**Kick-off: wash-down delta picking robot**

Our service crews install and maintain picking cells in chilled food halls. We want to build our own hanging three-axis delta robot, so that the people who repair it also hold its drawings. Plan for 60 a year, at a works cost of no more than €20,000 each without the control cabinet.

**Work**
- Payload, gripper included: 15 kg. It must lift this at 10 m/s² anywhere in its space.
- Working space: 274 mm high. The upper 165 mm is a cylinder 800 mm across; below it a cone narrows to 610 mm.
- Light packs up to 1 kg: 50 picks a minute, 600 mm apart.
- Repeatability: 0.5 mm.

**Site**
- The halls are at 2 to 20 °C and have no cooling air or water to spare.
- Crews foam and hose the robot daily. The body must reach IP65, and outside surfaces must shed water.
- The ceiling frame has three M16 bolts on a 200 mm circle.
- Everything, moving or fixed, stays within a 1,250 mm circle. Nothing on the robot may come lower than 1,350 mm under the frame.
- Mass: 135 kg at most, for our lifting gear.
- Supply is 400 V three-phase, from a separate cabinet that holds the drives and controller. Cables arrive from above.
- Our grippers fit a 16 mm bore, with six M4 screws and a 3 mm pin on a 28 mm circle.

**Service**
One technician on a platform must renew a worn arm joint in 15 minutes with hand tools. A failed drive must be replaceable on site without taking the robot down.

**Workshop**
We are a stainless-steel fabricator. Our milling machines have three axes and take nothing taller than 400 mm, and we have two qualified welders.

---

**Reaching the whole space**

The corners of the working space set the link lengths. With the plate 400 mm to one side of an arm's plane, a rod of length L leans sideways by asin(400/L). At 550 mm that is 47°, which is a lot for an open ball joint. At 600 mm it is 41.8°, so I take 600 and allow 42°.

The shoulder axes lie 150 mm from the centre and the plate joints 50 mm. I try a 240 mm upper arm first. With the arm 30° above level at the top of the space, the bottom lies 747 mm under the shoulders. The far edge of the cone is then √(405² + 747²) = 850 mm away, and arm and rod together reach only 840. With 280 mm it works. I place the space from 460 to 734 mm under the shoulders, and the arms swing from 30° above level to 93° below. The limits are 33° and 95°.

The worst load comes at the edge of the cylinder, straight out along one arm. That arm stands near level and carries 1.03 times the load, because the other two push down slightly. With plate and rods about 17 kg moves. Holding it takes 17 × 9.81 × 1.03 × 0.28 = 48 Nm. Lifting at 10 m/s² takes 97 Nm, and about 110 with the drive's own inertia and the arm's weight.

A 5.2 Nm servo motor through one 7:1 stage gives 36 Nm and can't even hold the load. Two planetary stages, 7 × 3 = 21, give 5.2 × 21 × 0.94 = 103 Nm. I count on 90, because the motor sits in a closed body. The drive's current limit allows 150 Nm for short peaks, and the speed is 6,000/21 = 286 rpm. The 9 Nm motor brake holds 189 Nm at the arm.

For light packs I allow 0.4 s for each 600 mm move, which needs 4 × 0.6/0.4² = 15 m/s². The rotor's inertia, seen through the gearing, is about 0.21 kg m², against roughly 0.05 for a stainless upper arm. A carbon arm would therefore save little torque, and it would bring glued joints into the wash zone. I weld the arms from 316: a milled hub, a 52 mm tube with a 3.5 mm wall, and a milled yoke. At rated torque the tube's root sees 77 Nm on 5,780 mm³, or 13 MPa, and about 18 with the rods fully sideways. Seven M6 titanium screws hold the hub. At 11.5 kN each, on a 25 mm radius with friction of 0.15, they carry 300 Nm.

The tool plate moves in every pick, so I mill it from titanium, 14 mm thick, with straight sides that suit three axes.

**Keeping water out and letting heat out**

I can hang three stainless wash-down motors on an open frame, or put ordinary motors inside one sealed body. The cost limit favours the second. Upright motors on right-angle gearboxes would make the body narrower, but they add a bevel stage per axis. In line with the shoulders, the motors fit: their covers and cap nuts stay within about 1,110 mm.

A cast body needs patterns that 60 a year hardly repay. I use laser-cut 304 plate: 6 mm for top, floor and walls, 12 mm for the three gearbox seats, and a bent 4 mm strip round each leg. The three legs are alike. Three bosses go in from below, so the robot hangs on their collars and not only on welds.

Welding moves the seats, so they are faced, bored and drilled afterwards, in one clamping from the skimmed bosses. The housing is about 535 mm tall and our mills take 400. This machining, with the skimming, goes to a subcontractor's boring mill.

Each motor has a cover of rolled 1.5 mm sheet, turned 12° so that water runs off. Service panels and cable plates sit on 3 mm foam gaskets, and steel spacers stop the squeeze at 2 mm. At each shoulder the gearbox has a lip seal, and a ring with two four-lobed seals closes the seat.

The price of sealing is heat. By my estimate the hardest picking loses 275 W, and the outside sheds 8 W/K, so the air inside runs 34 K above the hall. The air has to move for that. An 80 mm fan behind each motor blows through a sheet shroud over motor and gearbox. A duct leads the warm air up into the body, and it returns along the walls and the motor cover.

**Joints that come apart by hand**

Greased, sealed rod ends would need boots, which trap food. I use 16 mm polished balls of 316 in dry plastic liners, held in open rings on the rods. A spring near each end pulls a pair of rods together onto its balls. It pulls with 64 N, of which 64 × cos 42° = 48 N remain at full sway.

A plain open cup would be wedged off its ball by the rod's own force. So the liner's sphere runs 1.4 mm past the ball's equator. Its mouth is 0.09 mm a side too small and clips over the ball. The steel ring then slides over the liner and keeps the lip shut. To renew a liner, the technician spreads the rods by hand and levers the old one off.

The liners are turned from PEEK, which yields near 100 MPa. At the 225 Nm that the gearbox allows, 1.3 kN in a rod, I estimate about 70 MPa at the liner's edges. That is about the yield of PPSU, and a blocked arm, at 1.8 kN, would go past it. This is the joint's weak point. So the drives are also held to 150 Nm, and a blocked arm gives 70 × 1.8/1.3 × 150/225 = 65 MPa. The brake's 189 Nm can bring 81.

The rods are 20 × 1 mm tube of 316. They buckle at π² × 193,000 × 2,700/600² = 14 kN, far above any rod force.

**Cables, assembly and service**

Two plates on top carry the cable glands, one for motor cables and one for encoder cables. No cable crosses a moving joint. Motors, gearboxes, fans and glands are bought.

Motor and gearbox, 12 kg together, are joined on the bench with their shroud and fan. The drive slides in through the wall and takes sixteen M5 screws from outside; then the duct goes in through the service opening. Cables, tie rods and motor covers follow, then arms, plate and rods, and last the panels. A drive comes out the same way, after its arm, cover, panel and duct. Under the floor a small milled pad stops each arm, and the arm creeps onto it to find its zero. A lid closes a 60 mm opening in the floor, which leaves room for a rotary axis later.

**Check against the brief**

- Working space: met, with 3° left above, 2° below and 0.2° sideways.
- 15 kg at 10 m/s²: met as a short peak, 110 Nm of 150. It is above the continuous 90 Nm, so it can't be held nonstop.
- 50 picks a minute: met on torque without the gripper, about 35 Nm of the continuous 90 at 15 m/s². Each kilogram of gripper adds about 7 Nm, and its mass has to be asked of the crews. Two moves leave 0.4 s of the 1.2 s cycle to lower, grip and lift; that isn't shown to be enough and has to be timed. The heat run is still to come.
- Repeatability: to be tested. The gearbox's backlash has yet to be specified: each arcminute moves the elbow 0.08 mm. The output bearings are preloaded; the springs take up the ball joints' play only under light loads.
- 2 to 20 °C without outside cooling: to be tested. In a hot room the winding sensors would trip the drives.
- IP65: to be tested, also with the body warm. Cooling by 34 K lowers the pressure inside by a tenth and draws water at the seals, so a membrane vent has to be added.
- Shedding water: missed on the top plate and on the tool plate's rim, 12 to 25 mm wide, which are level. The rim must fall outward. The top plate must fall toward its edges; its folds, and level seats for the bosses and cable plates, have to be worked out. Covers and leg undersides slope. A level dish in the tool plate would hold water, so its floor falls 3° toward the circle of the slots. Only a line of 15 mm between two slots stays level there.
- Ceiling bolts, gripper face, 400 V and cables from above: met, if the ceiling frame is open over the cable glands. They stand 32 mm above the bosses' faces, so I need the frame's drawing.
- 1,250 mm circle: met, about 1,110. Depth: met, about 1,206 mm to the lowest rod ring in the working space, and 1,346 if all three arms go down to 95°. With the shoulders and the floor 10 mm lower that would be 1,356, about 6 mm too deep. Their height costs room inside, and the service panels end just 2 mm above the motor covers.
- Mass: my budget is 110 kg, and a tenth more still passes. To be weighed.
- Joint renewal in 15 minutes: to be tested. Drive replacement in place: met by the layout, as the 121 mm wide shroud passes the wall's 127 mm opening.
- Workshop limits: met, except for the bosses' faces and the seats, whose machining is bought in.
- €20,000: not costed. The plate housing, ordinary motors, bought gearboxes and three equal legs serve it.

Two dangers remain and hold up release. A blow from the side throws the rods off, and the plate can fall. Each rod must be tied to its arm and to the plate, with ties that rinse clean and open by hand; a test with 15 kg, thrown off at full speed, has to prove them. Their anchors, and a length that lets every joint swing freely, have to be worked out. There is also no hard stop at the bottom of the arms' travel; only the controller guards it. Each arm needs a second stop just past 95°, sized for full speed. At 286 rpm, or 30 rad/s, an arm and its rotor alone hold ½ × 0.26 × 30² = 117 J, so a buffer and its place on the leg have to be worked out. The upper pad is bare steel and can take the same blow, so it needs a buffer too, one that keeps the zero true.

The model doesn't have the falling top plate and rim, the rod ties, the second stops, the buffers or the vent yet.

design.py (build123d, millimetres) builds the pieces and their assembly, and ends with product, the parts list, where each made piece names the folder of its shop programs. Its other words: bodies: what moves as one, the first standing still; joins: how the copies of a body hold; joints: a tree, each at 0 in the pose drawn; stops: copies that meet at the end of a range; loops: pins that close a linkage; couples: gears, screws, belts and cables; springs: their two ends; cables: drawn only; order: each copy with the way it comes from, and how far; show: about six seconds of the product at work; stands: false if it is held, hung or bolted down; mounted: what a wall, door or bench holds; carries: the load of its use; yearly: how many are made in a year; spec: the ratings, loads, sizes and flows of such a product; drives: what moves each axis; tools: tool points with their payload. Part 1 of 3:

FILE: design.py
"""Wash-down delta picking robot with three axes: 15 kg, stainless and sealed.

Its working space is 274 high: a cylinder 800 across and 165 high, and under it a cone that narrows to 610.
"""
import math

from build123d import *


# Each of the three legs has a frame of its own: x along the shoulder axis, -y outward, z = 0 at the housing's top.
LEG_TURNS = (0, 120, 240)

# Linkage
SHOULDER_R, SHOULDER_DROP = 150, 448
ARM_LENGTH, ROD_LENGTH, PLATE_R = 280, 600, 50
BALL_X = 55                                  # half the spacing of a pair of balls
ARM_ANGLE, ARM_UP, ARM_DOWN = 17, 33, 95
ROD_SWAY = 42

# Housing
TOP_T, FLOOR_T, WALL_T, SEAT_T, STRIP_T = 6, 6, 6, 12, 4
WALL_X, SEAT_X, STEP_Y, WALL_BEND_R = 169, 42, -206, 6.5
BODY_H = 374
LEG_TOP_Y, KNEE_Y, KNEE_Z, LEG_INNER_Y = -216, -242, -346, -64
BOSS_CIRCLE, BOSS_ANGLE = 200, -75           # ceiling face: 3 x M16 on a 200 circle
BOSS_D, BOSS_H, BOSS_FOOT_D, BOSS_FOOT_H = 34, 10.5, 39, 3
BOSS_THREAD, BOSS_THREAD_L, BOSS_MOUTH = 16, 24, 17.5
BOSS_COLLAR_D, BOSS_COLLAR_T, BOSS_STEM_D, BOSS_STEM_L = 52, 6, 28, 28    # the top plate lies on the collar
SPOT_D, SPOT_DEPTH, SEAT_HOLE = 122, 1, 5.8  # both faces of each gearbox seat and its screw holes are cut after welding
TAB_Y, TAB_W, WELD_PLAY = -100, 30, 0.3      # the floor's tab in each seat plate; play of welded tabs and collars
PAD_SIZE, PAD_AT = (20, 20, 5), (-13, 11)  # impact pad under the floor: along the wall and inward from its corner
LID_HOLE, LID_D, LID_T, LID_EDGE, LID_SPIGOT_D, LID_SPIGOT_H, LID_CIRCLE = 60, 104, 5, 0.8, 59.4, 3, 76
LID_RING, LID_GROOVE = (90, 2.5), (90, 96.6, 2)              # O-ring round the screws; groove inside, outside, depth
WINDOW_AT, WINDOW_SIZE, WINDOW_R = (-140, -115), (100, 150), 25    # cable way in each seat plate
GASKET_T, GASKET_GAP = 3, 2                  # sponge rubber: free, and squeezed a third, down to the steel spacers
SPACER_BORE, SPACER_D = 6.4, 10              # one round each screw, in a hole of the gasket
SEAL_WASHER, LOCK_WASHER_T = (6.1, 11, 1), 1.6
STUD_RELIEF = (4.6, 1.6)                     # behind each stud of a tie rod

# Service panels, as (y, z) on the side wall
PANEL_T, PANEL_R, PANEL_LAP = 4, 22, 21
PANEL_CORNERS = [(-152, -330), (113, -330), (113, -5), (-151, -63), (-182, -196)]
PANEL_SCREWS = [(-123, -65), (-49, -49), (25, -33), (99, -22), (104, -97), (104, -172), (104, -247),
                (100, -313), (28, -321), (-48, -321), (-123, -321), (-155, -271), (-171, -196), (-156, -123)]
LABEL_AT, LABEL_SIZE = (-172, -26), (70, 34, 0.2)

# Motor covers, about the shoulder axis and turned so that water runs off
COVER_TILT, COVER_W, COVER_H, COVER_RISE, COVER_R = 12, 151, 178, 16, 14
COVER_END_X = 494
COVER_T, COVER_END_T, COVER_RIM_T = 1.5, 3, 3
COVER_GASKET_T, COVER_GAP = 4, 2.7           # free and squeezed
COVER_LAP, COVER_EAR = 12, 22                # land for the gasket, and its corners
TIE_AF, TIE_STUDS, TIE_HOLE = 10, (7.5, 10), 12.2    # studs for the wall and for the cap nut
GUIDE_H, GUIDE_SPIGOT = 8, 10                # funnels that lead the cover's end onto the tie rods

# Cable plates, about their large gland
CABLE_PLATE_LEGS, CABLE_PLATE_AT, CABLE_PLATE_TURN = (2, 0), (103, -3), -12    # motor cables, encoder cables
CABLE_PLATE_T, CABLE_PLATE_RIM, CABLE_PLATE_R = 4, 11, 16
CABLE_PLATE_SCREWS = [(0, -66), (42, -21), (28, 31), (-28, 31), (-42, -21)]
SMALL_GLAND_AT = (11, -42)
GLAND_THREADS, GLAND_ROOMS, GLAND_THREAD_L, GLAND_RING_T = (50, 16), (65, 22.5), 12, 1    # M50 x 1.5 and M16 x 1.5
LARGE_NUT, SMALL_NUT = (55, 5), (19, 3)      # across flats and high, as metal gland nuts are sold
GLAND_H, SMALL_GLAND_H, INSERT_D, INSERT_H = 35, 24, 45, 20
POWER_HOLE, SIGNAL_HOLE, SMALL_HOLE, INSERT_HOLE_R, BLANK_GRIP = 13, 7, 6, 9.8, 0.3    # each insert closes on its cables
POWER_TURN, SIGNAL_TURN = 203, 42            # where each insert has its plugged hole

# Drives, along the shoulder axis
OUTPUT_X, OUTPUT_D, OUTPUT_PILOT, OUTPUT_CIRCLE, PIN_D = 22, 63, 31.5, 50, 6    # ISO 9409-1-50-7-M6
NOSE_X, NOSE_D, GEAR_FLANGE_D, GEAR_FLANGE_T, GEAR_CIRCLE, GEAR_SCREWS = 28, 90, 118, 8, 109, 16
RING_GEAR_D, OUTPUT_SUN_D, INPUT_SUN_D = 72, 12, 36          # pitch circles: 7 to 1 and 3 to 1
OUTPUT_STAGE, INPUT_STAGE, OUTPUT_PIN_D, INPUT_PIN_D = (58, 76), (112, 124), 10, 7
OUTPUT_BEARING, OUTPUT_BEARING_X = (55, 80, 17), (37, 80)    # taper roller bearings 32911, back to back, one each side of the planets
OUTPUT_NUT, OUTPUT_SEAL_W, INPUT_BEARING, INPUT_BEARING_X = (68, 7), 7, (35, 55, 10), 126
MOTOR_X, MOTOR_L, MOTOR_SQUARE, MOTOR_FLANGE_T, MOTOR_FLAT = 160, 236, 100, 12, 66
MOTOR_PILOT, MOTOR_CIRCLE, MOTOR_SHAFT = 95, 115, (19, 40)   # IEC 60072 flange FF115
STATOR_D, ROTOR_D, STATOR_SPAN = 90, 50, (35, 115)
FRONT_BEARING, FRONT_BEARING_AT, REAR_BEARING, REAR_BEARING_AT = (20, 47, 14), 1, (15, 35, 11), 168
BRAKE_SPAN, ENCODER_SPAN = (136, 166), (190, 222)
SOCKET_U, SOCKET_V, SOCKET_AT, SOCKET_THREAD, PLUG_L = 20, 76, 150, 23, 58    # M23 x 1 sockets
SEAL_RING_D, SEAL_RING_T, SEAL_RING_BORE, SEAL_EDGE, QUAD_CORD = 120, 9, 90.2, 0.8, 1.78
SEAL_GROOVE, SEAL_REBATE = (92.9, 3, 2.5), (116.4, 1.4)      # diameter, start, width; diameter, depth
COLLET_SCREW_AT, COLLET_SEAT = (14.5, 147), 5                # across and along the shaft; height of its head
SEAL_LIP = 0.8                               # what the output flange spreads its seal by, a side
RUN = 0.04                                   # running play on a diameter

# Air shroud round each gearbox and motor, and the fan behind it, back from the motor's flange
SHROUD_W, SHROUD_BOTTOM, SHROUD_T, SHROUD_RADII, SHROUD_END = 121, -58, 1, (11, 34), 256    # radii: above, below
SHROUD_GAP, SHROUD_NOTCH = 1.5, (40, 7)      # to the seat plate; notch below for the gearbox's flange: width, length
SHROUD_SLOT, SHROUD_SCREWS, SHROUD_THREAD_L = (64, 190), [(-20, 215), (20, 215)], 9    # slot for the sockets: width, end
FAN_PLATE_T, FAN_SIZE, FAN_T, FAN_BORE, FAN_PITCH, FAN_HOLE = 1.5, 80, 25, 76, 71.5, 4.5

# Air duct from each shroud up to the airway in the seat plate, about the shoulder axis and turned like the covers
DUCT_SIDES, DUCT_TOP, DUCT_X, DUCT_T, DUCT_PLAY = (-34, 50), 195, 120, 1.5, 1    # play: over the shroud
DUCT_LIP, DUCT_FOOT, DUCT_CORNER = 22, (22, 130), 0.5    # lip over the shroud's slot; foot: width, lower end; gap at the top's corners
DUCT_SCREWS = [(63, 150), (63, 185)]
AIRWAY_AT, AIRWAY_SIZE, AIRWAY_R = (19, 144), (56, 92), 15
HOLDER_V, HOLDER_H, HOLDER_LOOP = 120, 18, (28, 14)    # cable holder on the duct's front

# Terminal block and earth bolt, as (y, z) on a seat plate
TERMINAL_AT, TERMINAL_SIZE, TERMINAL_PITCH = (-125, -205), (56, 20, 14), 46
PORT_PITCH, PORT_SIZE, PORT_DEPTH, FAN_PLUG_L, FAN_PLUG_PLAY = 12, (9, 7), 9, 16, 0.2
LATCH_W, LATCH_L, LATCH_AT, LATCH_BARB = 3, 2, -2, 0.6
EARTH_AT = (-85, -220)

# Upper arms: -y along the tube
ARM_D, ARM_START, BALL_DROP = 52, 38, 28.5
ARM_WALL, ARM_SEAT_D, ARM_SPIGOT, CAP_POCKET_D, YOKE_FLOOR = 3.5, 45.4, 3, 40, 4
HUB_R, HUB_BACK_X, HUB_CAP_T, HUB_BLEND, HUB_SEAT_X, HUB_PILOT_H = 32, 11, 10, 20, 15, 3
HUB_CAP_D, HUB_COLLAR, HUB_FLARE, HUB_SCREW_ROOM = 53.5, 4.5, 25, 11
HUB_PIN_HOLE, HUB_PIN_DEPTH, HUB_VENT, HUB_VENT_X = 6.01, 8, 3, -17
YOKE_T, LUG_X, LUG_H, YOKE_BLEND, YOKE_EDGE = 12, 41, 13, 5, 2.5
LUG_STEP_X, LUG_STEP_H, LUG_STEP_RUN = 29, 2, 3
ARCH_W, ARCH_TOP, ARCH_BLEND = 48, -27.5, 10

# Ball joints and rods: about the ball's centre, x outward, z along the rod
BALL_D, BALL_NECK_R = 16, 1.5                # the neck is one fillet from the collar to the ball
COLLAR_D, COLLAR_H, COLLAR_EDGE, COLLAR_AF, COLLAR_RING = 13, 5, 0.3, 10, 0.8    # the flats leave a full ring to bear on
BALL_THREAD, BALL_STUD_L, BALL_PILOT, BALL_RELIEF, RELIEF_R = 8, 13.5, (8.5, 3), (6.4, 2), 0.5    # pilot and relief: diameter, length
ROD_D, ROD_OFFSET, SEAM_Z = 20, 3, 41
EYE_D, EYE_IN, EYE_OUT, EYE_FLAT_TO, EYE_BLEND = 26, -1.8, 8.5, 14, 2
NECK_D, NECK_Z, SHOULDER_Z, NECK_BLEND = 12, 13.5, 21, 4
ROD_WALL, ROD_SEAT_D, ROD_SPIGOT = 1, 18.3, 3
HOLLOW_D, HOLLOW_Z = 16, 41                  # ends short of the bolt's hole, so that no water gets into the rod
LINER_D, LINER_NECK, LINER_HOLE = 19, 14.5, 7.5
LINER_CONE_X, LINER_LEAD, CUP_PLAY = 3.5, 0.4, 0.06    # where its seat ends; lead-in of the cup's mouth; play on the ball
PIVOT_Z, BOLT_D, BOLT_THREAD_L = 32, 5, 7
ROLLER_BORE, ROLLER_D, ROLLER_FLANGE_T, ROLLER_JOURNAL, ROLLER_L, ROLLER_PLAY = 5.03, 10, 1.4, 7, 3.7, 0.1
BRACKET_T, BRACKET_W, BRACKET_HOLE = 2, 11, 7.3
BRACKET_TIP, BRACKET_WAIST, BRACKET_TAPER = 21, 5, (6.5, 16)    # corner of the V; width under the hook; where it widens along each leg
SPRING_D, SPRING_WIRE, SPRING_COILS = 13, 2.2, 22
SPRING_FREE, SPRING_L = 71.3, 80             # over the hooks; 64 N, and 141 N while a socket is spread over its liner

# Tool plate; its rim has straight sides for the three-axis mill
PLATE_T, PLATE_WAIST, PLATE_BOSS_X, PLATE_BACK_Y, PLATE_CORNER_R, PLATE_CHAMFER = 14, 4, 23, -38, 6, 3
DISH_R, DISH_FLOOR_R, DISH_DEPTH, DISH_BLEND = 39, 27, 9, 6
DISH_FALL = 3                                # degrees, from both sides toward the circle of the slots
TOOL_BORE, TOOL_CIRCLE, TOOL_THREAD, TOOL_PIN = 16, 28, 4, 3     # tool face: 6 x M4 and a pin on a 28 circle
SLOT_R, SLOT_W, SLOT_ARC = 21, 6, 62
CORNER_HOLE_AT, CORNER_THREAD = (33.5, -39.5), 6

V2A, V4A, EPDM, POM, TITANIUM = "stainless steel 304", "stainless steel 316", "rubber EPDM", "acetal (POM)", "titanium grade 2"
FOAM = "foam"                                # closed-cell EPDM
PEEK = "PEEK"
PITCH = {3: 0.5, 4: 0.7, 5: 0.8, 6: 1, 8: 1.25, 16: 2}
TAP_DRILL = {3: 2.5, 4: 3.3, 5: 4.2, 6: 5, 8: 6.8, 16: 14}
CLEAR = {4: 4.5, 5: 5.5, 6: 6.6, 8: 9}
UP, DOWN = (Align.CENTER, Align.CENTER, Align.MIN), (Align.CENTER, Align.CENTER, Align.MAX)


def sin(degrees):
    return math.sin(math.radians(degrees))


def cos(degrees):
    return math.cos(math.radians(degrees))


def turned(point, degrees):
    return (point[0] * cos(degrees) - point[1] * sin(degrees), point[0] * sin(degrees) + point[1] * cos(degrees))


def on_circle(d, count, start=0):
    return [turned((d / 2, 0), start + 360 * i / count) for i in range(count)]


def on_wall(u, v):
    """A point of the motor cover's section as (y, z) on the side wall."""
    y, z = turned((u, v), COVER_TILT)
    return (y - SHOULDER_R, z - SHOULDER_DROP)


def on_top(point, leg):
    """A point of a cable plate on the top plate."""
    x, y = turned(point, CABLE_PLATE_TURN)
    return turned((x + CABLE_PLATE_AT[0], y + CABLE_PLATE_AT[1]), LEG_TURNS[leg])


def wall_corner(inset=0):
    """Where the side wall turns 30 degrees toward the next leg, on its outside or so far inside."""
    return (WALL_X - inset, (STEP_Y + inset + (WALL_X - inset) * sin(120)) / cos(120))


# Sizes that follow
SHOULDER = (-SHOULDER_R, -SHOULDER_DROP)
COVER_BOTTOM = COVER_RISE - COVER_H / 2
LEG_FOOT = on_wall(-COVER_W / 2, COVER_BOTTOM)
LEG_HEEL = (LEG_INNER_Y, LEG_FOOT[1] + (LEG_INNER_Y - LEG_FOOT[0]) * sin(COVER_TILT) / cos(COVER_TILT))
LEG_SHIN = (KNEE_Y, LEG_FOOT[1] + (LEG_FOOT[0] - KNEE_Y) * cos(COVER_TILT) / sin(COVER_TILT))
LEG_PATH = [(LEG_TOP_Y, -TOP_T), (KNEE_Y, KNEE_Z), LEG_SHIN, LEG_FOOT, LEG_HEEL, (LEG_INNER_Y, FLOOR_T - BODY_H)]
SEAT_BACK_X = SEAT_X + SEAT_T
STRIP_W = WALL_X - WALL_T - SEAT_BACK_X
WALL_FLAT_END = wall_corner()[1] - (WALL_BEND_R + WALL_T) * sin(15) / cos(15)
TIE_RODS = [(i * (COVER_W / 2 - COVER_R), COVER_RISE + j * (COVER_H / 2 - COVER_R)) for i in (-1, 1) for j in (-1, 1)]
COVER_START, TIE_START = WALL_X + COVER_GAP + COVER_RIM_T, WALL_X + LOCK_WASHER_T
COVER_L = COVER_END_X - COVER_END_T - COVER_START
TIE_L = COVER_END_X - COVER_END_T - TIE_START
BOSSES = on_circle(BOSS_CIRCLE, 3, BOSS_ANGLE)
LID_SCREWS = on_circle(LID_CIRCLE, 4, 45)
GEAR_HOLES = on_circle(GEAR_CIRCLE, GEAR_SCREWS, 180 / GEAR_SCREWS)
MOTOR_HOLES = on_circle(MOTOR_CIRCLE, 4, 45)
INDEX_PIN, *ARM_SCREWS = on_circle(OUTPUT_CIRCLE, 8, 180)
FAN_HOLES = on_circle(FAN_PITCH * math.sqrt(2), 4, 45)
TERMINAL_HOLES = [(-TERMINAL_PITCH / 2, 0), (TERMINAL_PITCH / 2, 0)]
TOOL_HOLES = on_circle(TOOL_CIRCLE, 6, 30)
CORNER_HOLES = [turned((side * CORNER_HOLE_AT[0], CORNER_HOLE_AT[1]), a) for a in LEG_TURNS for side in (-1, 1)]
GEAR_FLANGE_X, SEAL_RING_X = SEAT_BACK_X - SPOT_DEPTH, SEAT_X + SPOT_DEPTH - SEAL_RING_T
OUTPUT_NUT_X = OUTPUT_BEARING_X[1] + OUTPUT_BEARING[2]
SHROUD_TOP, SHROUD_START = MOTOR_SQUARE / 2 + SHROUD_T, SEAT_BACK_X + SHROUD_GAP - MOTOR_X
SHROUD_MOUTH = (DUCT_SIDES[1] - 2 * DUCT_T, DUCT_X - DUCT_T - MOTOR_X)    # under the duct the slot is wider: to this side, and so far back
DUCT_BOTTOM, DUCT_DEPTH = SHROUD_TOP + DUCT_PLAY, DUCT_X - SEAT_BACK_X
GUIDE_D = 2 * (COVER_R - COVER_T) - WELD_PLAY
OUTPUT_PLANETS = on_circle((RING_GEAR_D + OUTPUT_SUN_D) / 2, 3, 90)
INPUT_PLANETS = on_circle((RING_GEAR_D + INPUT_SUN_D) / 2, 3, 90)
RATIO_OUT = 1 + RING_GEAR_D / OUTPUT_SUN_D
RATIO_IN = 1 + RING_GEAR_D / INPUT_SUN_D
ARM_REACH = math.sqrt(ARM_LENGTH ** 2 - BALL_DROP ** 2)
ARM_TUBE_L = ARM_REACH - YOKE_T / 2 - ARM_START
ARM_SPIGOT_D = ARM_SEAT_D - RUN
TUBE_ANGLE = ARM_ANGLE - math.degrees(math.asin(BALL_DROP / ARM_LENGTH))
ELBOW_Y, ELBOW_Z = -SHOULDER_R - ARM_LENGTH * cos(ARM_ANGLE), -SHOULDER_DROP - ARM_LENGTH * sin(ARM_ANGLE)
ROD_ANGLE = math.degrees(math.acos((-ELBOW_Y - PLATE_R) / ROD_LENGTH))
PLATE_Z = ELBOW_Z - ROD_LENGTH * sin(ROD_ANGLE)
TOP = EYE_D / 2 - PLATE_Z                    # heights count from the lowest rod eye
ROD_TUBE_L = ROD_LENGTH - 2 * SEAM_Z
ROD_SPIGOT_D = ROD_SEAT_D - RUN
LINER_NECK_X = LINER_CONE_X + (LINER_D - LINER_NECK) / 2
CUP_R, CUP_WRAP = (BALL_D + CUP_PLAY) / 2, -EYE_IN - LINER_LEAD
CUP_MOUTH_R = math.sqrt(CUP_R ** 2 - CUP_WRAP ** 2)
PIN_SHOULDER = BALL_X - LUG_X
BALL_TAP_L = BALL_STUD_L + 2
BOLT_L = ROD_D + 2 * (ROLLER_L + ROLLER_PLAY)
BRACKET_HALF = ROD_D / 2 + ROLLER_FLANGE_T + 2 * ROLLER_PLAY


# Sketches and features that several pieces share

def outline(points, radii=None):
    """A polygon whose corners are rounded by {corner number: radius}."""
    with BuildSketch() as sketch:
        Polygon(*points, align=None)
        for i, radius in (radii or {}).items():
            fillet(sketch.vertices().sort_by_distance((*points[i], 0))[0], radius)
    face = sketch.sketch.face()
    return face if face.normal_at().Z > 0 else -face


def band(points, radius, thickness):
    """The section of a strip that is bent at each point; the metal lies left of the path."""
    with BuildSketch() as sketch:
        with BuildLine():
            FilletPolyline(*points, radius=radius)
            offset(amount=thickness, side=Side.LEFT)
        make_face()
    face = sketch.sketch.face()
    return face if face.normal_at().Z > 0 else -face


def spun(points, radii=None):
    """A body of revolution about z from its half section (r, z)."""
    with BuildPart() as part:
        with BuildSketch(Plane.XZ):
            add(outline(points, radii))
        revolve(axis=Axis.Z)
    return part.part


def point_depth(d):
    return d / 2 * cos(59) / sin(59)


def drilled(d, depth):
    """A blind hole down from z = 0, with the drill's point."""
    return spun([(0, 0), (d / 2, 0), (d / 2, -depth), (0, -depth - point_depth(d))])


def drill_depth(size, depth):
    return depth + 2 * PITCH[size]


def tapped(size, depth):
    """A blind tapped hole down from z = 0."""
    core, bottom = TAP_DRILL[size], drill_depth(size, depth)
    return spun([(0, 0), (size / 2, 0), (size / 2, -depth), (core / 2, -depth), (core / 2, -bottom), (0, -bottom - point_depth(core))])


def ring(bore, outside, height):
    with BuildPart() as part:
        Cylinder(outside / 2, height, align=UP)
        Cylinder(bore / 2, height, align=UP, mode=Mode.SUBTRACT)
    return part.part


def seated_tube(d, wall, length, seat, spigot):
    """A tube whose ends are bored to size for the spigots."""
    with BuildPart() as tube:
        add(ring(d - 2 * wall, d, length))
        with Locations((0, 0, 0), (0, 0, length)):
            Cylinder(seat / 2, 2 * (spigot + 0.5), mode=Mode.SUBTRACT)
    return tube.part


def panel_outline(inset=0):
    with BuildSketch() as sketch:
        add(outline(PANEL_CORNERS))
        if inset:
            offset(amount=-inset, kind=Kind.INTERSECTION)
        fillet(sketch.vertices(), PANEL_R - inset / 2)
    return sketch.sketch


def cover_outline(inset=0):
    with BuildSketch() as sketch:
        with Locations((0, COVER_RISE)):
            RectangleRounded(COVER_W - 2 * inset, COVER_H - 2 * inset, COVER_R - inset)
    return sketch.sketch


def motor_opening():
    with BuildSketch() as sketch:
        with Locations((0, COVER_RISE)):
            Rectangle(COVER_W - 2 * COVER_LAP, COVER_H - 2 * COVER_LAP)
        chamfer(sketch.vertices(), COVER_EAR)
        fillet(sketch.vertices(), WALL_T)
    return sketch.sketch


def cover_land():
    """The face on which a motor cover seals."""
    with BuildSketch() as sketch:
        add(cover_outline())
        add(motor_opening(), mode=Mode.SUBTRACT)
        with Locations(*TIE_RODS):
            Circle(TIE_HOLE / 2, mode=Mode.SUBTRACT)
    return sketch.sketch


def cable_plate_outline():
    with BuildSketch() as sketch:
        add(outline(CABLE_PLATE_SCREWS))
        offset(amount=CABLE_PLATE_RIM, kind=Kind.INTERSECTION)
        fillet(sketch.vertices(), CABLE_PLATE_R)
    return sketch.sketch


def gland_rooms():
    """The opening for the lock nuts of both glands."""
    with BuildSketch() as sketch:
        Circle(GLAND_ROOMS[0] / 2)
        with Locations(SMALL_GLAND_AT):
            Circle(GLAND_ROOMS[1] / 2)
        waist = [v for v in sketch.vertices() if math.hypot(v.X, v.Y) < GLAND_ROOMS[0] / 2 + 0.01 and v.Y < -1]
        fillet(waist, TOP_T)
    return sketch.sketch


# Housing: one weldment, ground flush, blasted and passivated

def make_top_plate():
    corners = [(SEAT_X, STEP_Y), (SEAT_X, LEG_TOP_Y), (WALL_X, LEG_TOP_Y), wall_corner()]
    with BuildPart() as plate:
        with BuildSketch():
            add(outline([turned(p, a) for a in LEG_TURNS for p in corners], {i: WALL_BEND_R + WALL_T for i in (3, 7, 11)}))
            with Locations(*BOSSES):
                Circle((BOSS_FOOT_D + WELD_PLAY) / 2, mode=Mode.SUBTRACT)
            for leg in CABLE_PLATE_LEGS:
                with Locations(Location(on_top((0, 0), leg), LEG_TURNS[leg] + CABLE_PLATE_TURN)):
                    add(gland_rooms(), mode=Mode.SUBTRACT)
        extrude(amount=TOP_T)
        with Locations(*[on_top(p, leg) for leg in CABLE_PLATE_LEGS for p in CABLE_PLATE_SCREWS]):
            Hole(6 / 2)
    return plate.part


def make_floor_plate():
    corners = [(SEAT_X, STEP_Y + WALL_T), (SEAT_X, LEG_INNER_Y), (WALL_X - WALL_T, LEG_INNER_Y), wall_corner(WALL_T)]
    with BuildPart() as plate:
        with BuildSketch():
            add(outline([turned(p, a) for a in LEG_TURNS for p in corners], {i: WALL_BEND_R for i in (3, 7, 11)}))
            with Locations(*[Rot(0, 0, a) * Pos(SEAT_X, TAB_Y) for a in LEG_TURNS]):
                Rectangle(2 * SEAT_T, TAB_W)
            Circle(LID_HOLE / 2, mode=Mode.SUBTRACT)
        extrude(amount=FLOOR_T)
        with Locations(*LID_SCREWS):
            Hole(6 / 2)
    return plate.part


def wall_face(end=WALL_FLAT_END):
    """The flat of a side wall, as (y, z)."""
    points = [*LEG_PATH[:5], (LEG_INNER_Y, -BODY_H), (end, -BODY_H), (end, -TOP_T)]
    with BuildSketch() as sketch:
        add(outline(points, {i: COVER_R for i in (1, 2, 3, 4)}))
        add(panel_outline(PANEL_LAP), mode=Mode.SUBTRACT)
        with Locations(Location(SHOULDER, COVER_TILT)):
            add(motor_opening(), mode=Mode.SUBTRACT)
    return sketch.sketch


def make_side_wall():
    flange = [(WALL_X, WALL_FLAT_END - WALL_T), wall_corner(), turned((SEAT_X, STEP_Y), 120)]
    with BuildPart() as wall:
        with BuildSketch(Plane.YZ.offset(WALL_X - WALL_T)):
            add(wall_face())
        extrude(amount=WALL_T)
        with BuildSketch(Plane.XY.offset(-BODY_H)):
            add(band(flange, WALL_BEND_R + WALL_T, WALL_T))
        extrude(amount=BODY_H - TOP_T)
        with Locations(Plane.YZ.offset(WALL_X)), Locations(*PANEL_SCREWS, *[on_wall(*p) for p in TIE_RODS]):
            Hole(6 / 2, WALL_T + 1)
    return wall.part


def seat_face():
    """The outline and windows of a seat plate, as (y, z); it hangs on the floor's tab, and a boss's collar lies in its top edge."""
    boss_x, boss_y = BOSSES[0]
    notch = 2 * math.sqrt((BOSS_COLLAR_D / 2) ** 2 - (SEAT_X - boss_x) ** 2) + WELD_PLAY
    with BuildSketch() as sketch:
        add(outline([*LEG_PATH[:5], (LEG_INNER_Y, -TOP_T)], {i: COVER_R for i in (1, 2, 3, 4)}))
        with Locations(WINDOW_AT):
            RectangleRounded(*WINDOW_SIZE, WINDOW_R, mode=Mode.SUBTRACT)
        with Locations(on_wall(*AIRWAY_AT)):
            RectangleRounded(*AIRWAY_SIZE, AIRWAY_R, rotation=COVER_TILT, mode=Mode.SUBTRACT)
        with Locations((boss_y, -TOP_T)):
            Rectangle(notch, 2 * BOSS_COLLAR_T, mode=Mode.SUBTRACT)
        with Locations((TAB_Y, SEAT_T / 2 - BODY_H)):
            Rectangle(TAB_W + WELD_PLAY, SEAT_T, mode=Mode.SUBTRACT)
    return sketch.sketch


def make_seat_plate():
    with BuildPart() as plate:
        with BuildSketch():
            add(seat_face())
        extrude(amount=SEAT_T)
        with Locations(SHOULDER):
            Hole(NOSE_D / 2)                 # H7 seat for the gearbox's pilot
        with Locations((*SHOULDER, 0), (*SHOULDER, SEAT_T)):
            Cylinder(SPOT_D / 2, 2 * SPOT_DEPTH, mode=Mode.SUBTRACT)
        chamfer(plate.edges().filter_by(GeomType.CIRCLE).filter_by(lambda e: abs(e.radius - NOSE_D / 2) < 0.01).sort_by(Axis.Z)[-1], 0.5)
        with Locations(*[on_wall(*p) for p in GEAR_HOLES]):
            Hole(SEAT_HOLE / 2)
        with Locations(*[on_wall(*p) for p in DUCT_SCREWS]):
            Hole(5 / 2)
        with Locations(TERMINAL_AT), Locations(*TERMINAL_HOLES):
            Hole(4 / 2)
        with Locations(EARTH_AT):
            Hole(CLEAR[6] / 2)
    return plate.part


def make_leg_strip():
    with BuildPart() as strip:
        with BuildSketch():
            add(band(LEG_PATH, COVER_R, STRIP_T))
        extrude(amount=STRIP_W)
    return strip.part


def boss_section():
    r, foot, collar, stem, under = BOSS_D / 2, BOSS_FOOT_D / 2, BOSS_COLLAR_D / 2, BOSS_STEM_D / 2, -TOP_T - BOSS_COLLAR_T
    return [(0, BOSS_H), (r - 1.5, BOSS_H), (r, BOSS_H - 1.5), (r, BOSS_FOOT_H + 1), (foot, BOSS_FOOT_H - 1.5), (foot, -TOP_T),
            (collar, -TOP_T), (collar, under), (stem, under), (stem, 1 - BOSS_STEM_L), (stem - 1, -BOSS_STEM_L), (0, -BOSS_STEM_L)]


def make_mounting_boss():
    """Goes in from below, so that the robot hangs on its collar; it is welded on both sides of the top plate."""
    with BuildPart() as boss:
        add(spun(boss_section()))
        with Locations((0, 0, BOSS_H)):
            add(tapped(BOSS_THREAD, BOSS_THREAD_L), mode=Mode.SUBTRACT)
            Cone(0, BOSS_MOUTH / 2, BOSS_MOUTH / 2, align=DOWN, mode=Mode.SUBTRACT)
    return boss.part


def pad_place():
    """An impact pad in its leg's frame: under the corner of the wall that ends at this leg."""
    return Pos(*turned(wall_corner(), 240), -BODY_H) * Rot(0, 0, -30) * Pos(*PAD_AT)


def stopped_tube():
    """The arm's tube at the top of its range as the pad sees it, with z along the tube."""
    return pad_place().inverse() * Pos(0, *SHOULDER) * Rot(90 + TUBE_ANGLE - ARM_ANGLE - ARM_UP, 0, 0)


def make_impact_pad():
    """A saddle that stops the arm short of the wall's edge, and against which the arm finds its zero."""
    with BuildPart() as pad:
        Box(*PAD_SIZE, align=DOWN)
        with Locations(stopped_tube()):
            Cylinder(ARM_D / 2, ARM_REACH, align=UP, mode=Mode.SUBTRACT)
    return pad.part


def make_centre_lid():
    """Shuts the opening of the optional rotary axis."""
    inside, outside, depth = LID_GROOVE
    with BuildPart() as lid:
        Cylinder(LID_D / 2, LID_T, align=DOWN)
        Cylinder(LID_SPIGOT_D / 2, LID_SPIGOT_H, align=UP)
        chamfer(lid.edges().group_by(Axis.Z)[0] + lid.edges().group_by(Axis.Z)[-1], LID_EDGE)
        with Locations((0, 0, -depth)):
            add(ring(inside, outside, depth), mode=Mode.SUBTRACT)
        with Locations(*LID_SCREWS):
            Hole(CLEAR[6] / 2)
    return lid.part


# Panels, covers and their gaskets

def make_service_panel():
    with BuildPart() as panel:
        with BuildSketch():
            add(panel_outline())
            with Locations(*PANEL_SCREWS):
                Circle(CLEAR[6] / 2, mode=Mode.SUBTRACT)
        extrude(amount=PANEL_T)
    return panel.part


def make_panel_gasket():
    with BuildPart() as gasket:
        with BuildSketch():
            add(panel_outline())
            add(panel_outline(PANEL_LAP), mode=Mode.SUBTRACT)
            with Locations(*PANEL_SCREWS):
                Circle(SPACER_D / 2, mode=Mode.SUBTRACT)
        extrude(amount=GASKET_T)
    return gasket.part


def make_motor_cover():
    """A closed tube: its seam, on the underside, is welded and ground flush."""
    with BuildPart() as cover:
        with BuildSketch():
            add(cover_outline())
            add(cover_outline(COVER_T), mode=Mode.SUBTRACT)
        extrude(amount=COVER_L)
    return cover.part


def make_cover_end():
    with BuildPart() as end:
        with BuildSketch():
            add(cover_outline())
            with Locations(*TIE_RODS):
                Circle((GUIDE_SPIGOT + WELD_PLAY) / 2, mode=Mode.SUBTRACT)
        extrude(amount=COVER_END_T)
    return end.part


def guide_section():
    bore, r, spigot = CLEAR[6] / 2, GUIDE_D / 2, GUIDE_SPIGOT / 2
    return [(bore + GUIDE_H, -GUIDE_H), (bore, 0), (bore, COVER_END_T), (spigot, COVER_END_T), (spigot, 0), (r, 0), (r, -GUIDE_H)]


def make_cover_guide():
    """Catches a tie rod's stud when the cover's far end hangs low, and seats on the rod's cone."""
    with BuildPart() as guide:
        add(spun(guide_section()))
    return guide.part


def make_cover_rim():
    """Bears on the gasket, and centres the cover's mouth on the tie rods."""
    with BuildPart() as rim:
        with BuildSketch():
            add(cover_land())
        extrude(amount=COVER_RIM_T)
    return rim.part


def make_cover_gasket():
    with BuildPart() as gasket:
        with BuildSketch():
            add(cover_land())
        extrude(amount=COVER_GASKET_T)
    return gasket.part


def stud_section(length):
    """An M6 stud below its shoulder at z = 0, from the tip to the shoulder."""
    r, lead, (neck, relief) = 6 / 2, 0.7 * PITCH[6], STUD_RELIEF
    return [(0, -length), (r - lead, -length), (r, lead - length), (r, -relief), (neck / 2, -relief), (neck / 2, 0)]


def make_tie_rod():
    """Its length sets the squeeze of the cover's gasket."""
    with BuildPart() as rod:
        with BuildSketch():
            RegularPolygon(TIE_AF / 2, 6, major_radius=False)
        extrude(amount=TIE_L)
        add(spun([(CLEAR[6] / 2, TIE_L), (TIE_AF, TIE_L), (TIE_AF, TIE_L + CLEAR[6] / 2 - TIE_AF)]), mode=Mode.SUBTRACT)
        for length, end in zip(TIE_STUDS, (Pos(), Pos(0, 0, TIE_L) * Rot(180, 0, 0))):
            with Locations(end):
                add(spun([*stud_section(length), (0, 0)]))
    return rod.part


def make_cable_plate():
    with BuildPart() as plate:
        with BuildSketch():
            add(cable_plate_outline())
            for at, thread in zip(((0, 0), SMALL_GLAND_AT), GLAND_THREADS):
                with Locations(at):
                    Circle(thread / 2 + 0.2, mode=Mode.SUBTRACT)
            with Locations(*CABLE_PLATE_SCREWS):
                Circle(CLEAR[6] / 2, mode=Mode.SUBTRACT)
        extrude(amount=CABLE_PLATE_T)
    return plate.part


def make_cable_gasket():
    with BuildPart() as gasket:
        with BuildSketch():
            add(cable_plate_outline())
            add(gland_rooms(), mode=Mode.SUBTRACT)
            with Locations(*CABLE_PLATE_SCREWS):
                Circle(SPACER_D / 2, mode=Mode.SUBTRACT)
        extrude(amount=GASKET_T)
    return gasket.part


def shroud_outline(inset=0):
    half, top, bottom, (above, below) = SHROUD_W / 2 - inset, SHROUD_TOP - inset, SHROUD_BOTTOM + inset, SHROUD_RADII
    return outline([(half, top), (-half, top), (-half, bottom), (half, bottom)], {i: r - inset for i, r in enumerate((above, above, below, below))})


def make_air_shroud():
    """Lies on the motor's top, and leads the fan's air along motor and gearbox; it leaves by the slot, into the duct. The seam is welded."""
    (width, slot_end), (mouth_side, mouth_end), (notch, notch_l) = SHROUD_SLOT, SHROUD_MOUTH, SHROUD_NOTCH
    with BuildPart() as shroud:
        with BuildSketch(Plane.XY.offset(SHROUD_START)):
            add(shroud_outline())
            add(shroud_outline(SHROUD_T), mode=Mode.SUBTRACT)
        extrude(amount=SHROUD_END - SHROUD_START)
        with Locations((0, SHROUD_TOP, SHROUD_START)):
            Box(width, 4 * SHROUD_T, slot_end - SHROUD_START, align=UP, mode=Mode.SUBTRACT)
            Box(mouth_side, 4 * SHROUD_T, mouth_end - SHROUD_START, align=(Align.MIN, Align.CENTER, Align.MIN), mode=Mode.SUBTRACT)
        with Locations((0, SHROUD_BOTTOM, SHROUD_START)):
            Box(notch, 4 * SHROUD_T, notch_l, align=UP, mode=Mode.SUBTRACT)
        with Locations(*shroud_seats(SHROUD_TOP)):
            Hole(CLEAR[5] / 2, 2 * SHROUD_T)
    return shroud.part


def shroud_seats(height):
    return [Pos(u, height, z) * Rot(-90, 0, 0) for u, z in SHROUD_SCREWS]


def make_fan_plate():
    with BuildPart() as plate:
        with BuildSketch():
            add(shroud_outline())
            Circle(FAN_BORE / 2, mode=Mode.SUBTRACT)
            with Locations(*FAN_HOLES):
                Circle(FAN_HOLE / 2, mode=Mode.SUBTRACT)
        extrude(amount=FAN_PLATE_T)
    return plate.part


def make_air_duct():
    """A hood that is open to the seat plate, at z = 0, and to the shroud below: it keeps the warm air apart from what the fan draws."""
    (left, right), (foot, foot_start), t, bend = DUCT_SIDES, DUCT_FOOT, DUCT_T, 2 * DUCT_T
    across, upward = Plane.XZ.offset(-DUCT_BOTTOM - bend), Plane.YZ.offset(left + bend)
    with BuildPart() as duct:
        with BuildSketch(across):            # front and sides
            add(band([(right, bend), (right, DUCT_DEPTH), (left, DUCT_DEPTH), (left, 0)], bend, t))
        extrude(amount=DUCT_BOTTOM + 2 * bend - DUCT_TOP)
        with BuildSketch(upward):            # top and lip
            add(band([(DUCT_TOP, 0), (DUCT_TOP, DUCT_DEPTH), (DUCT_BOTTOM + bend, DUCT_DEPTH)], bend, t))
            add(band([(DUCT_BOTTOM, DUCT_DEPTH + DUCT_LIP), (DUCT_BOTTOM, DUCT_DEPTH - t), (DUCT_BOTTOM + 2 * bend, DUCT_DEPTH - t)], bend, t))
        extrude(amount=right - left - 2 * bend)
        with Locations((left, DUCT_BOTTOM), (right - t, DUCT_BOTTOM)):    # past their bends the sides and the top close the corners
            Box(t, DUCT_TOP - DUCT_BOTTOM, DUCT_DEPTH - bend - t, align=Align.MIN)
        with Locations((left + t + DUCT_CORNER, DUCT_TOP - t)):
            Box(right - left - 2 * (t + DUCT_CORNER), t, DUCT_DEPTH - bend - t, align=Align.MIN)
        with Locations((right - t, foot_start - t)):
            Box(t, DUCT_TOP, bend + t, align=Align.MIN, mode=Mode.SUBTRACT)
        with BuildSketch(Plane.XZ.offset(-foot_start)):
            add(band([(right - t, 2 * bend), (right - t, 0), (right + foot, 0)], bend, t))
        extrude(amount=foot_start - DUCT_TOP)
        with Locations(*DUCT_SCREWS):
            Hole(CLEAR[5] / 2)
        with Locations((0, HOLDER_V)):
            Hole(CLEAR[6] / 2)
    return duct.part


def seal_ring_section():
    r, bore, (rebate, depth) = SEAL_RING_D / 2, SEAL_RING_BORE / 2, SEAL_REBATE
    return [(bore, 0), (r - SEAL_EDGE, 0), (r, SEAL_EDGE), (r, SEAL_RING_T - depth), (rebate / 2, SEAL_RING_T - depth),
            (rebate / 2, SEAL_RING_T), (bore + 0.5, SEAL_RING_T), (bore, SEAL_RING_T - 0.5)]


def make_seal_ring():
    """Seals on the gearbox's nose and, at its rim, on the seat plate; the screws between the two have sealing washers."""
    groove, start, width = SEAL_GROOVE
    with BuildPart() as part:
        add(spun(seal_ring_section()))
        with Locations((0, 0, start)):
            Cylinder(groove / 2, width, align=UP, mode=Mode.SUBTRACT)
        with Locations(*GEAR_HOLES):
            Hole(CLEAR[5] / 2)
    return part.part


# Upper arms: hub, tube and yoke, welded

def hub_plan():
    """The hub along the shoulder axis, as (y, z): the flange runs out to the width of the tube."""
    with BuildSketch() as sketch:
        corner = (HUB_COLLAR - ARM_START, HUB_CAP_D / 2 + 0.5)
        angle = math.degrees(math.atan2(corner[1], corner[0]) - math.acos(HUB_R / math.hypot(*corner)))
        tangent = turned((HUB_R, 0), angle)
        Circle(HUB_R)
        far = -ARM_START - ARM_SPIGOT
        add(outline([tangent, corner, (far, corner[1]), (far, -corner[1]), (corner[0], -corner[1]), (tangent[0], -tangent[1])]))
    return sketch.sketch


def hub_front():
    """The hub along the tube, as (x, z): the tube's circle flares out to the flange."""
    with BuildSketch() as sketch:
        x, z = turned((0, HUB_CAP_D / 2), HUB_FLARE)
        top = z + (OUTPUT_X + HUB_PILOT_H - x) * sin(HUB_FLARE) / cos(HUB_FLARE)
        Circle(HUB_CAP_D / 2)
        add(outline([(x, z), (x, -z), (OUTPUT_X + HUB_PILOT_H, -top), (OUTPUT_X + HUB_PILOT_H, top)]))
    return sketch.sketch

def make_arm_hub():
    cap, collar, r = HUB_CAP_T - ARM_START, HUB_COLLAR - ARM_START, HUB_CAP_D / 2
    flange = Plane.YZ.offset(OUTPUT_X)
    with BuildPart() as hub:
        with BuildSketch(Plane.XY):
            add(outline([(OUTPUT_X, 2 * HUB_R), (HUB_BACK_X, 2 * HUB_R), (HUB_BACK_X, cap), (-2 * r, cap), (-2 * r, collar), (OUTPUT_X, collar)],
                        {2: HUB_BLEND}))
        extrude(amount=2 * HUB_R, both=True)
        with BuildSketch(Plane.YZ):
            add(hub_plan())
        extrude(amount=2 * r, both=True, mode=Mode.INTERSECT)
        with BuildSketch(Plane.XZ):
            add(hub_front())
        extrude(amount=2 * HUB_R, both=True, mode=Mode.INTERSECT)
        with Locations(Plane.XZ.offset(-collar)):
            add(spun([(0, 0), (r, 0), (r, HUB_COLLAR + ARM_D / 2 - r), (ARM_D / 2, HUB_COLLAR), (0, HUB_COLLAR)]))
        with Locations(Plane.XZ.offset(ARM_START)):
            add(spun([(CAP_POCKET_D / 2, 0), (ARM_SPIGOT_D / 2, 0), (ARM_SPIGOT_D / 2, ARM_SPIGOT - 0.5), (ARM_SPIGOT_D / 2 - 0.5, ARM_SPIGOT),
                      (CAP_POCKET_D / 2, ARM_SPIGOT)]))
        with Locations(flange):
            pilot = (OUTPUT_PILOT - RUN) / 2
            add(spun([(0, 0), (pilot, 0), (pilot, HUB_PILOT_H - 0.5), (pilot - 0.5, HUB_PILOT_H), (0, HUB_PILOT_H)]))
            with Locations(INDEX_PIN):
                add(drilled(HUB_PIN_HOLE, HUB_PIN_DEPTH), mode=Mode.SUBTRACT)
            with Locations(*ARM_SCREWS):
                Hole(CLEAR[6] / 2, 2 * r)
        with Locations(Plane.YZ.offset(HUB_SEAT_X)), Locations(*ARM_SCREWS):
            Cylinder(HUB_SCREW_ROOM / 2, HUB_R, align=DOWN, mode=Mode.SUBTRACT)
        with Locations(Plane.XZ.offset(ARM_START)), Locations((HUB_VENT_X, 0)):    # vent for welding; a plug is welded into it last
            Hole(HUB_VENT / 2, HUB_CAP_T + 1)
    return hub.part


def make_arm_tube():
    return seated_tube(ARM_D, ARM_WALL, ARM_TUBE_L, ARM_SEAT_D, ARM_SPIGOT)


def yoke_outline():
    top, bottom = LUG_H / 2 - BALL_DROP, -BALL_DROP - LUG_H / 2
    step, foot = top + LUG_STEP_H, LUG_STEP_X + LUG_STEP_RUN
    half = [(LUG_STEP_X, step), (foot, top), (LUG_X, top), (LUG_X, bottom)]
    with BuildSketch() as sketch:
        Circle(ARM_D / 2)
        add(outline([*half, *[(-x, y) for x, y in reversed(half)]], {1: YOKE_BLEND, 6: YOKE_BLEND}))
        fillet([v for v in sketch.vertices() if abs(v.Y - step) < 0.01 and abs(v.X) < ARM_D / 2], YOKE_BLEND)
        arch = (ARCH_W ** 2 / 4 + (ARCH_TOP - bottom) ** 2) / (2 * (ARCH_TOP - bottom))
        with Locations((0, ARCH_TOP - arch)):
            Circle(arch, mode=Mode.SUBTRACT)
        fillet([v for v in sketch.vertices().group_by(Axis.Y)[0] if abs(v.X) < LUG_X - 1], ARCH_BLEND)
    return sketch.sketch


def ball_pin_hole():
    """A reamed seat for the pin's pilot, and the thread behind it."""
    r, depth = BALL_PILOT[0] / 2, BALL_PILOT[1] + 0.5
    with BuildPart() as hole:
        add(tapped(BALL_THREAD, BALL_TAP_L))
        add(spun([(0, 0), (r + 0.3, 0), (r, -0.3), (r, -depth), (BALL_THREAD / 2, -depth - 0.6), (0, -depth - 0.6)]))
    return hole.part


def make_arm_yoke():
    with BuildPart() as yoke:
        with BuildSketch():
            add(yoke_outline())
        extrude(amount=YOKE_T / 2, both=True)
        chamfer([e for e in yoke.edges().group_by(Axis.Z)[-1] if abs(e.center().X) < LUG_X - 0.01], YOKE_EDGE)
        r, end = ARM_SPIGOT_D / 2, -YOKE_T / 2 - ARM_SPIGOT
        add(spun([(0, 0), (0, end), (r - 0.5, end), (r, end + 0.5), (r, 0)]))
        with Locations((0, 0, YOKE_T / 2 - YOKE_FLOOR)):
            Cylinder(CAP_POCKET_D / 2, YOKE_T, align=DOWN, mode=Mode.SUBTRACT)
        with Locations(*[Plane((side * LUG_X, -BALL_DROP, 0), z_dir=(side, 0, 0)) for side in (-1, 1)]):
            add(ball_pin_hole(), mode=Mode.SUBTRACT)
    return yoke.part


# Ball joints and rods

def ball_stud_section():
    """Thread, relief and pilot, from the tip to the shoulder at z = 0."""
    r, lead, pilot, neck = BALL_THREAD / 2, 0.7 * PITCH[BALL_THREAD], (BALL_PILOT[0] - RUN / 2) / 2, BALL_RELIEF[0] / 2
    end, start = -BALL_PILOT[1], -BALL_PILOT[1] - BALL_RELIEF[1]
    return [(0, -BALL_STUD_L), (r - lead, -BALL_STUD_L), (r, lead - BALL_STUD_L), (r, start), (neck, start), (neck, end),
            (pilot - 0.3, end), (pilot, end + 0.3), (pilot, 0)]


def ball_neck(stock=0):
    """Where the neck's fillet leaves the collar, its waist, and where it meets the ball."""
    r, rise = BALL_D / 2 + stock, PIN_SHOULDER - COLLAR_H - BALL_NECK_R
    centre, share = math.sqrt((r + BALL_NECK_R) ** 2 - rise ** 2), r / (r + BALL_NECK_R)
    return (centre, COLLAR_H), (centre - BALL_NECK_R, COLLAR_H + BALL_NECK_R), (share * centre, PIN_SHOULDER - share * rise)


def ball_pin_section(stock=0):
    """Half section with the shoulder at z = 0 and the ball above it; stock: what is left on the ball for grinding."""
    r, collar, (foot, waist, root) = BALL_D / 2 + stock, COLLAR_D / 2, ball_neck(stock)
    with BuildSketch() as sketch:
        with BuildLine():
            Polyline((0, PIN_SHOULDER + r), *ball_stud_section(), (collar, 0), (collar, COLLAR_H - COLLAR_EDGE), (collar - COLLAR_EDGE, COLLAR_H), foot)
            ThreePointArc(foot, waist, root)
            ThreePointArc(root, (r, PIN_SHOULDER), (0, PIN_SHOULDER + r))
        make_face()
        fillet([v for v in sketch.vertices() if abs(v.X - BALL_RELIEF[0] / 2) < 0.01], RELIEF_R)
    return sketch.sketch


def make_ball_pin():
    """From cold-drawn bar, 500 MPa at yield. Set with 16 Nm it has 11 kN of preload, and its collar stays shut up to 26 Nm, 1.9 kN on the ball.

    An open spanner bears on two flats of 8.3 by 4.2, with 350 MPa at their corners.
    """
    with BuildPart() as pin:
        with BuildSketch(Plane.XZ):
            add(ball_pin_section())
        revolve(axis=Axis.Z)
        with Locations(*[(0, side * (COLLAR_AF + COLLAR_D) / 2, COLLAR_RING) for side in (-1, 1)]):
            Box(COLLAR_D, COLLAR_D, COLLAR_H, align=UP, mode=Mode.SUBTRACT)
    return pin.part


def socket_section():
    """Half section of the turned blank about the tube's axis."""
    r, neck, body, spigot, end = EYE_D / 2, NECK_D / 2, ROD_D / 2, ROD_SPIGOT_D / 2, SEAM_Z + ROD_SPIGOT
    root = (neck, math.sqrt(r ** 2 - neck ** 2))
    with BuildSketch() as sketch:
        with BuildLine():
            ThreePointArc((0, -r), (r, 0), root)
            Polyline(root, (neck, NECK_Z + 1.5), (body, SHOULDER_Z), (body, SEAM_Z), (spigot, SEAM_Z), (spigot, end - 0.3),
                     (spigot - 0.3, end), (0, end), (0, -r))
        make_face()
        for corner, radius in ((root, 3), ((neck, NECK_Z + 1.5), 3), ((body, SHOULDER_Z), 2 * NECK_BLEND)):
            fillet(sketch.vertices().sort_by_distance((*corner, 0))[0], radius)
    return sketch.sketch


def make_socket_end():
    with BuildPart() as end:
        with BuildSketch(Plane.XZ), Locations((ROD_OFFSET, 0)):
            add(socket_section())
        revolve(axis=Axis((ROD_OFFSET, 0, 0), (0, 0, 1)))
        with Locations((ROD_OFFSET, 0, SEAM_Z + ROD_SPIGOT)):
            add(drilled(HOLLOW_D, SEAM_Z + ROD_SPIGOT - HOLLOW_Z), mode=Mode.SUBTRACT)
        with BuildSketch(Plane.XZ), Locations(*[(x, EYE_FLAT_TO - EYE_D) for x in (EYE_IN - ROD_D / 2, EYE_OUT + ROD_D / 2)]):
            RectangleRounded(ROD_D, 2 * EYE_D, EYE_BLEND)
        extrude(amount=EYE_D, both=True, mode=Mode.SUBTRACT)
        seat, throat = LINER_D / 2, LINER_NECK / 2
        with Locations(Plane.YZ):
            add(spun([(0, EYE_IN), (seat + 0.3, EYE_IN), (seat, EYE_IN + 0.3), (seat, LINER_CONE_X), (throat, LINER_NECK_X),
                      (throat, EYE_OUT), (0, EYE_OUT)]), mode=Mode.SUBTRACT)
        with Locations(Plane.XZ), Locations((0, PIVOT_Z)):
            Hole(BOLT_D / 2, ROD_D)
    return end.part


def liner_outside():
    """From the rim to the outer face: a sliding fit in the ring, whose plain bore backs the whole loaded band. The spring seats the cone."""
    r, neck = (LINER_D - RUN) / 2, (LINER_NECK - RUN) / 2
    return [(r, EYE_IN), (r, LINER_CONE_X + RUN / 2), (neck, LINER_NECK_X + RUN / 2), (neck, EYE_OUT)]


def liner_section():
    """Half section about the ball's centre. The cup runs on past the equator, so the rod's force bears on both sides of it.

    That force would wedge an open cup off its ball. Here the lip takes the wedging, and the ring round it keeps the lip shut.
    
    
    At the drives' peak, 0.87 kN, the wall sees 35 MPa and its edges 49; blocked in the worst pose, 1.2 kN, 47 and 65.
    The spring only holds the rod end against its own inertia, with 48 N at full sway against 25 N at 120 m/s2."""
    hole = LINER_HOLE / 2
    mouth, crown = (CUP_MOUTH_R, -CUP_WRAP), (hole, math.sqrt(CUP_R ** 2 - hole ** 2))
    with BuildSketch() as sketch:
        with BuildLine():
            Polyline(mouth, (CUP_MOUTH_R + LINER_LEAD, EYE_IN), *liner_outside(), (hole, EYE_OUT), crown)
            ThreePointArc(crown, (CUP_R, 0), mouth)
        make_face()
    return sketch.sketch


def make_liner():
    with BuildPart() as liner:
        with BuildSketch(Plane.XZ):
            add(liner_section())
        revolve(axis=Axis.Z)
    return liner.part


def make_rod_tube():
    return seated_tube(ROD_D, ROD_WALL, ROD_TUBE_L, ROD_SEAT_D, ROD_SPIGOT)


def make_rod_bolt():
    with BuildPart() as bolt:
        Cylinder((BOLT_D - RUN) / 2, BOLT_L)
        chamfer(bolt.edges().filter_by(GeomType.CIRCLE), 0.3)
        with Locations(*[Plane((0, 0, side * BOLT_L / 2), z_dir=(0, 0, side)) for side in (-1, 1)]):
            add(tapped(3, BOLT_THREAD_L), mode=Mode.SUBTRACT)
    return bolt.part


def roller_section():
    bore, r, journal = ROLLER_BORE / 2, ROLLER_D / 2, ROLLER_JOURNAL / 2
    return [(bore, 0), (r, 0), (r, ROLLER_FLANGE_T), (journal, ROLLER_FLANGE_T), (journal, ROLLER_L - 0.3),
            (journal - 0.3, ROLLER_L), (bore, ROLLER_L)]


def make_roller():
    with BuildPart() as roller:
        add(spun(roller_section()))
    return roller.part


def bracket_path():
    """The outside of the stirrup: its pivot on the y axis, its V toward -x."""
    half = BRACKET_HALF + BRACKET_T
    side = [(BRACKET_W / 2 + 0.5, half), (half - BRACKET_TIP, half)]
    return [*side, (-BRACKET_TIP, 0), *[(x, -y) for x, y in reversed(side)]]


def bracket_notch(start, end):
    """What the waist for the spring's hook takes off both edges of the strip, from the V's corner along one leg."""
    widths = ((0, BRACKET_WAIST), (start, BRACKET_WAIST), (end, BRACKET_W), (end, 2 * BRACKET_W), (0, 2 * BRACKET_W))
    with BuildSketch() as sketch:
        for edge in (-1, 1):
            add(outline([(x, edge * width / 2) for x, width in widths]))
    return sketch.sketch


def make_spring_bracket():
    with BuildPart() as bracket:
        with BuildSketch():
            add(band(bracket_path(), 2 * BRACKET_T, BRACKET_T))
        extrude(amount=BRACKET_W / 2, both=True)
        fillet(bracket.edges().filter_by(Axis.Y).group_by(Axis.X)[-1], BRACKET_W / 2 - 0.1)
        with Locations(Plane.XZ):
            Hole(BRACKET_HOLE / 2, 2 * ROD_D)
        for side in (-1, 1):
            with BuildSketch(Plane((-BRACKET_TIP, 0, 0), x_dir=(1, side, 0), z_dir=(1, -side, 0))):
                add(bracket_notch(*BRACKET_TAPER))
            extrude(amount=3 * BRACKET_T, both=True, mode=Mode.SUBTRACT)
    return bracket.part


def make_spring():
    return ring(SPRING_D - 2 * SPRING_WIRE, SPRING_D, SPRING_L)


def plate_outline():
    edge = -PLATE_R - PLATE_T / 2
    half = [(PLATE_BOSS_X - PLATE_WAIST, edge + PLATE_WAIST), (PLATE_BOSS_X, edge), (LUG_X, edge), (LUG_X, PLATE_BACK_Y)]
    side = [(-x, y) for x, y in reversed(half)] + half
    return outline([turned(p, a) for a in LEG_TURNS for p in side], {8 * k + i: PLATE_CORNER_R for k in range(3) for i in (0, 3, 4, 7)})


def dish_section():
    top, floor, slope = PLATE_T / 2, PLATE_T / 2 - DISH_DEPTH, sin(DISH_FALL) / cos(DISH_FALL)
    return outline([(0, floor + SLOT_R * slope), (SLOT_R, floor), (DISH_FLOOR_R, floor + (DISH_FLOOR_R - SLOT_R) * slope),
                    (DISH_R, top), (PLATE_R, top), (PLATE_R, top + 1), (0, top + 1)], {2: DISH_BLEND, 3: DISH_BLEND})


def make_tool_plate():
    edge, top = -PLATE_R - PLATE_T / 2, PLATE_T / 2
    with BuildPart() as plate:
        with BuildSketch():
            add(plate_outline())
            Circle(TOOL_BORE / 2, mode=Mode.SUBTRACT)
            with PolarLocations(0, 3):
                SlotArc(Edge.make_circle(SLOT_R, start_angle=270 - SLOT_ARC / 2, end_angle=270 + SLOT_ARC / 2), SLOT_W, mode=Mode.SUBTRACT)
        extrude(amount=top, both=True)
        with BuildSketch(Plane.XZ):
            add(dish_section())
        revolve(axis=Axis.Z, mode=Mode.SUBTRACT)
        for a in LEG_TURNS:
            with BuildSketch(Plane.YZ.rotated((0, 0, a))), Locations((edge, top), (edge, -top)):
                RegularPolygon(PLATE_CHAMFER, 4)
            extrude(amount=LUG_X + 1, both=True, mode=Mode.SUBTRACT)
            with Locations(Rot(0, 0, a)):
                with Locations(*[Plane((side * LUG_X, -PLATE_R, 0), z_dir=(side, 0, 0)) for side in (-1, 1)]):
                    add(ball_pin_hole(), mode=Mode.SUBTRACT)
        with Locations(*CORNER_HOLES):
            Hole(CORNER_THREAD / 2)
        with Locations(*TOOL_HOLES):
            Hole(TOOL_THREAD / 2)
        with Locations((-TOOL_CIRCLE / 2, 0)):
            Hole(TOOL_PIN / 2)
    return plate.part


# Bought gearbox, with z along the shoulder axis from the arm's plane; its gears are drawn at their pitch circles

def ball_bearing(bore, outside, width):
    inner, outer, race = (bore + RUN) / 2, outside / 2, (outside - bore) / 7
    return spun([(inner, 0), (inner + race, 0), (inner + race, 0.6), (outer - race, 0.6), (outer - race, 0), (outer, 0), (outer, width),
                 (outer - race, width), (outer - race, width - 0.6), (inner + race, width - 0.6), (inner + race, width), (inner, width)])


def collet_screw_seat():
    return Plane((COLLET_SCREW_AT[0], COLLET_SEAT, COLLET_SCREW_AT[1]), x_dir=(1, 0, 0), z_dir=(0, 1, 0)).location
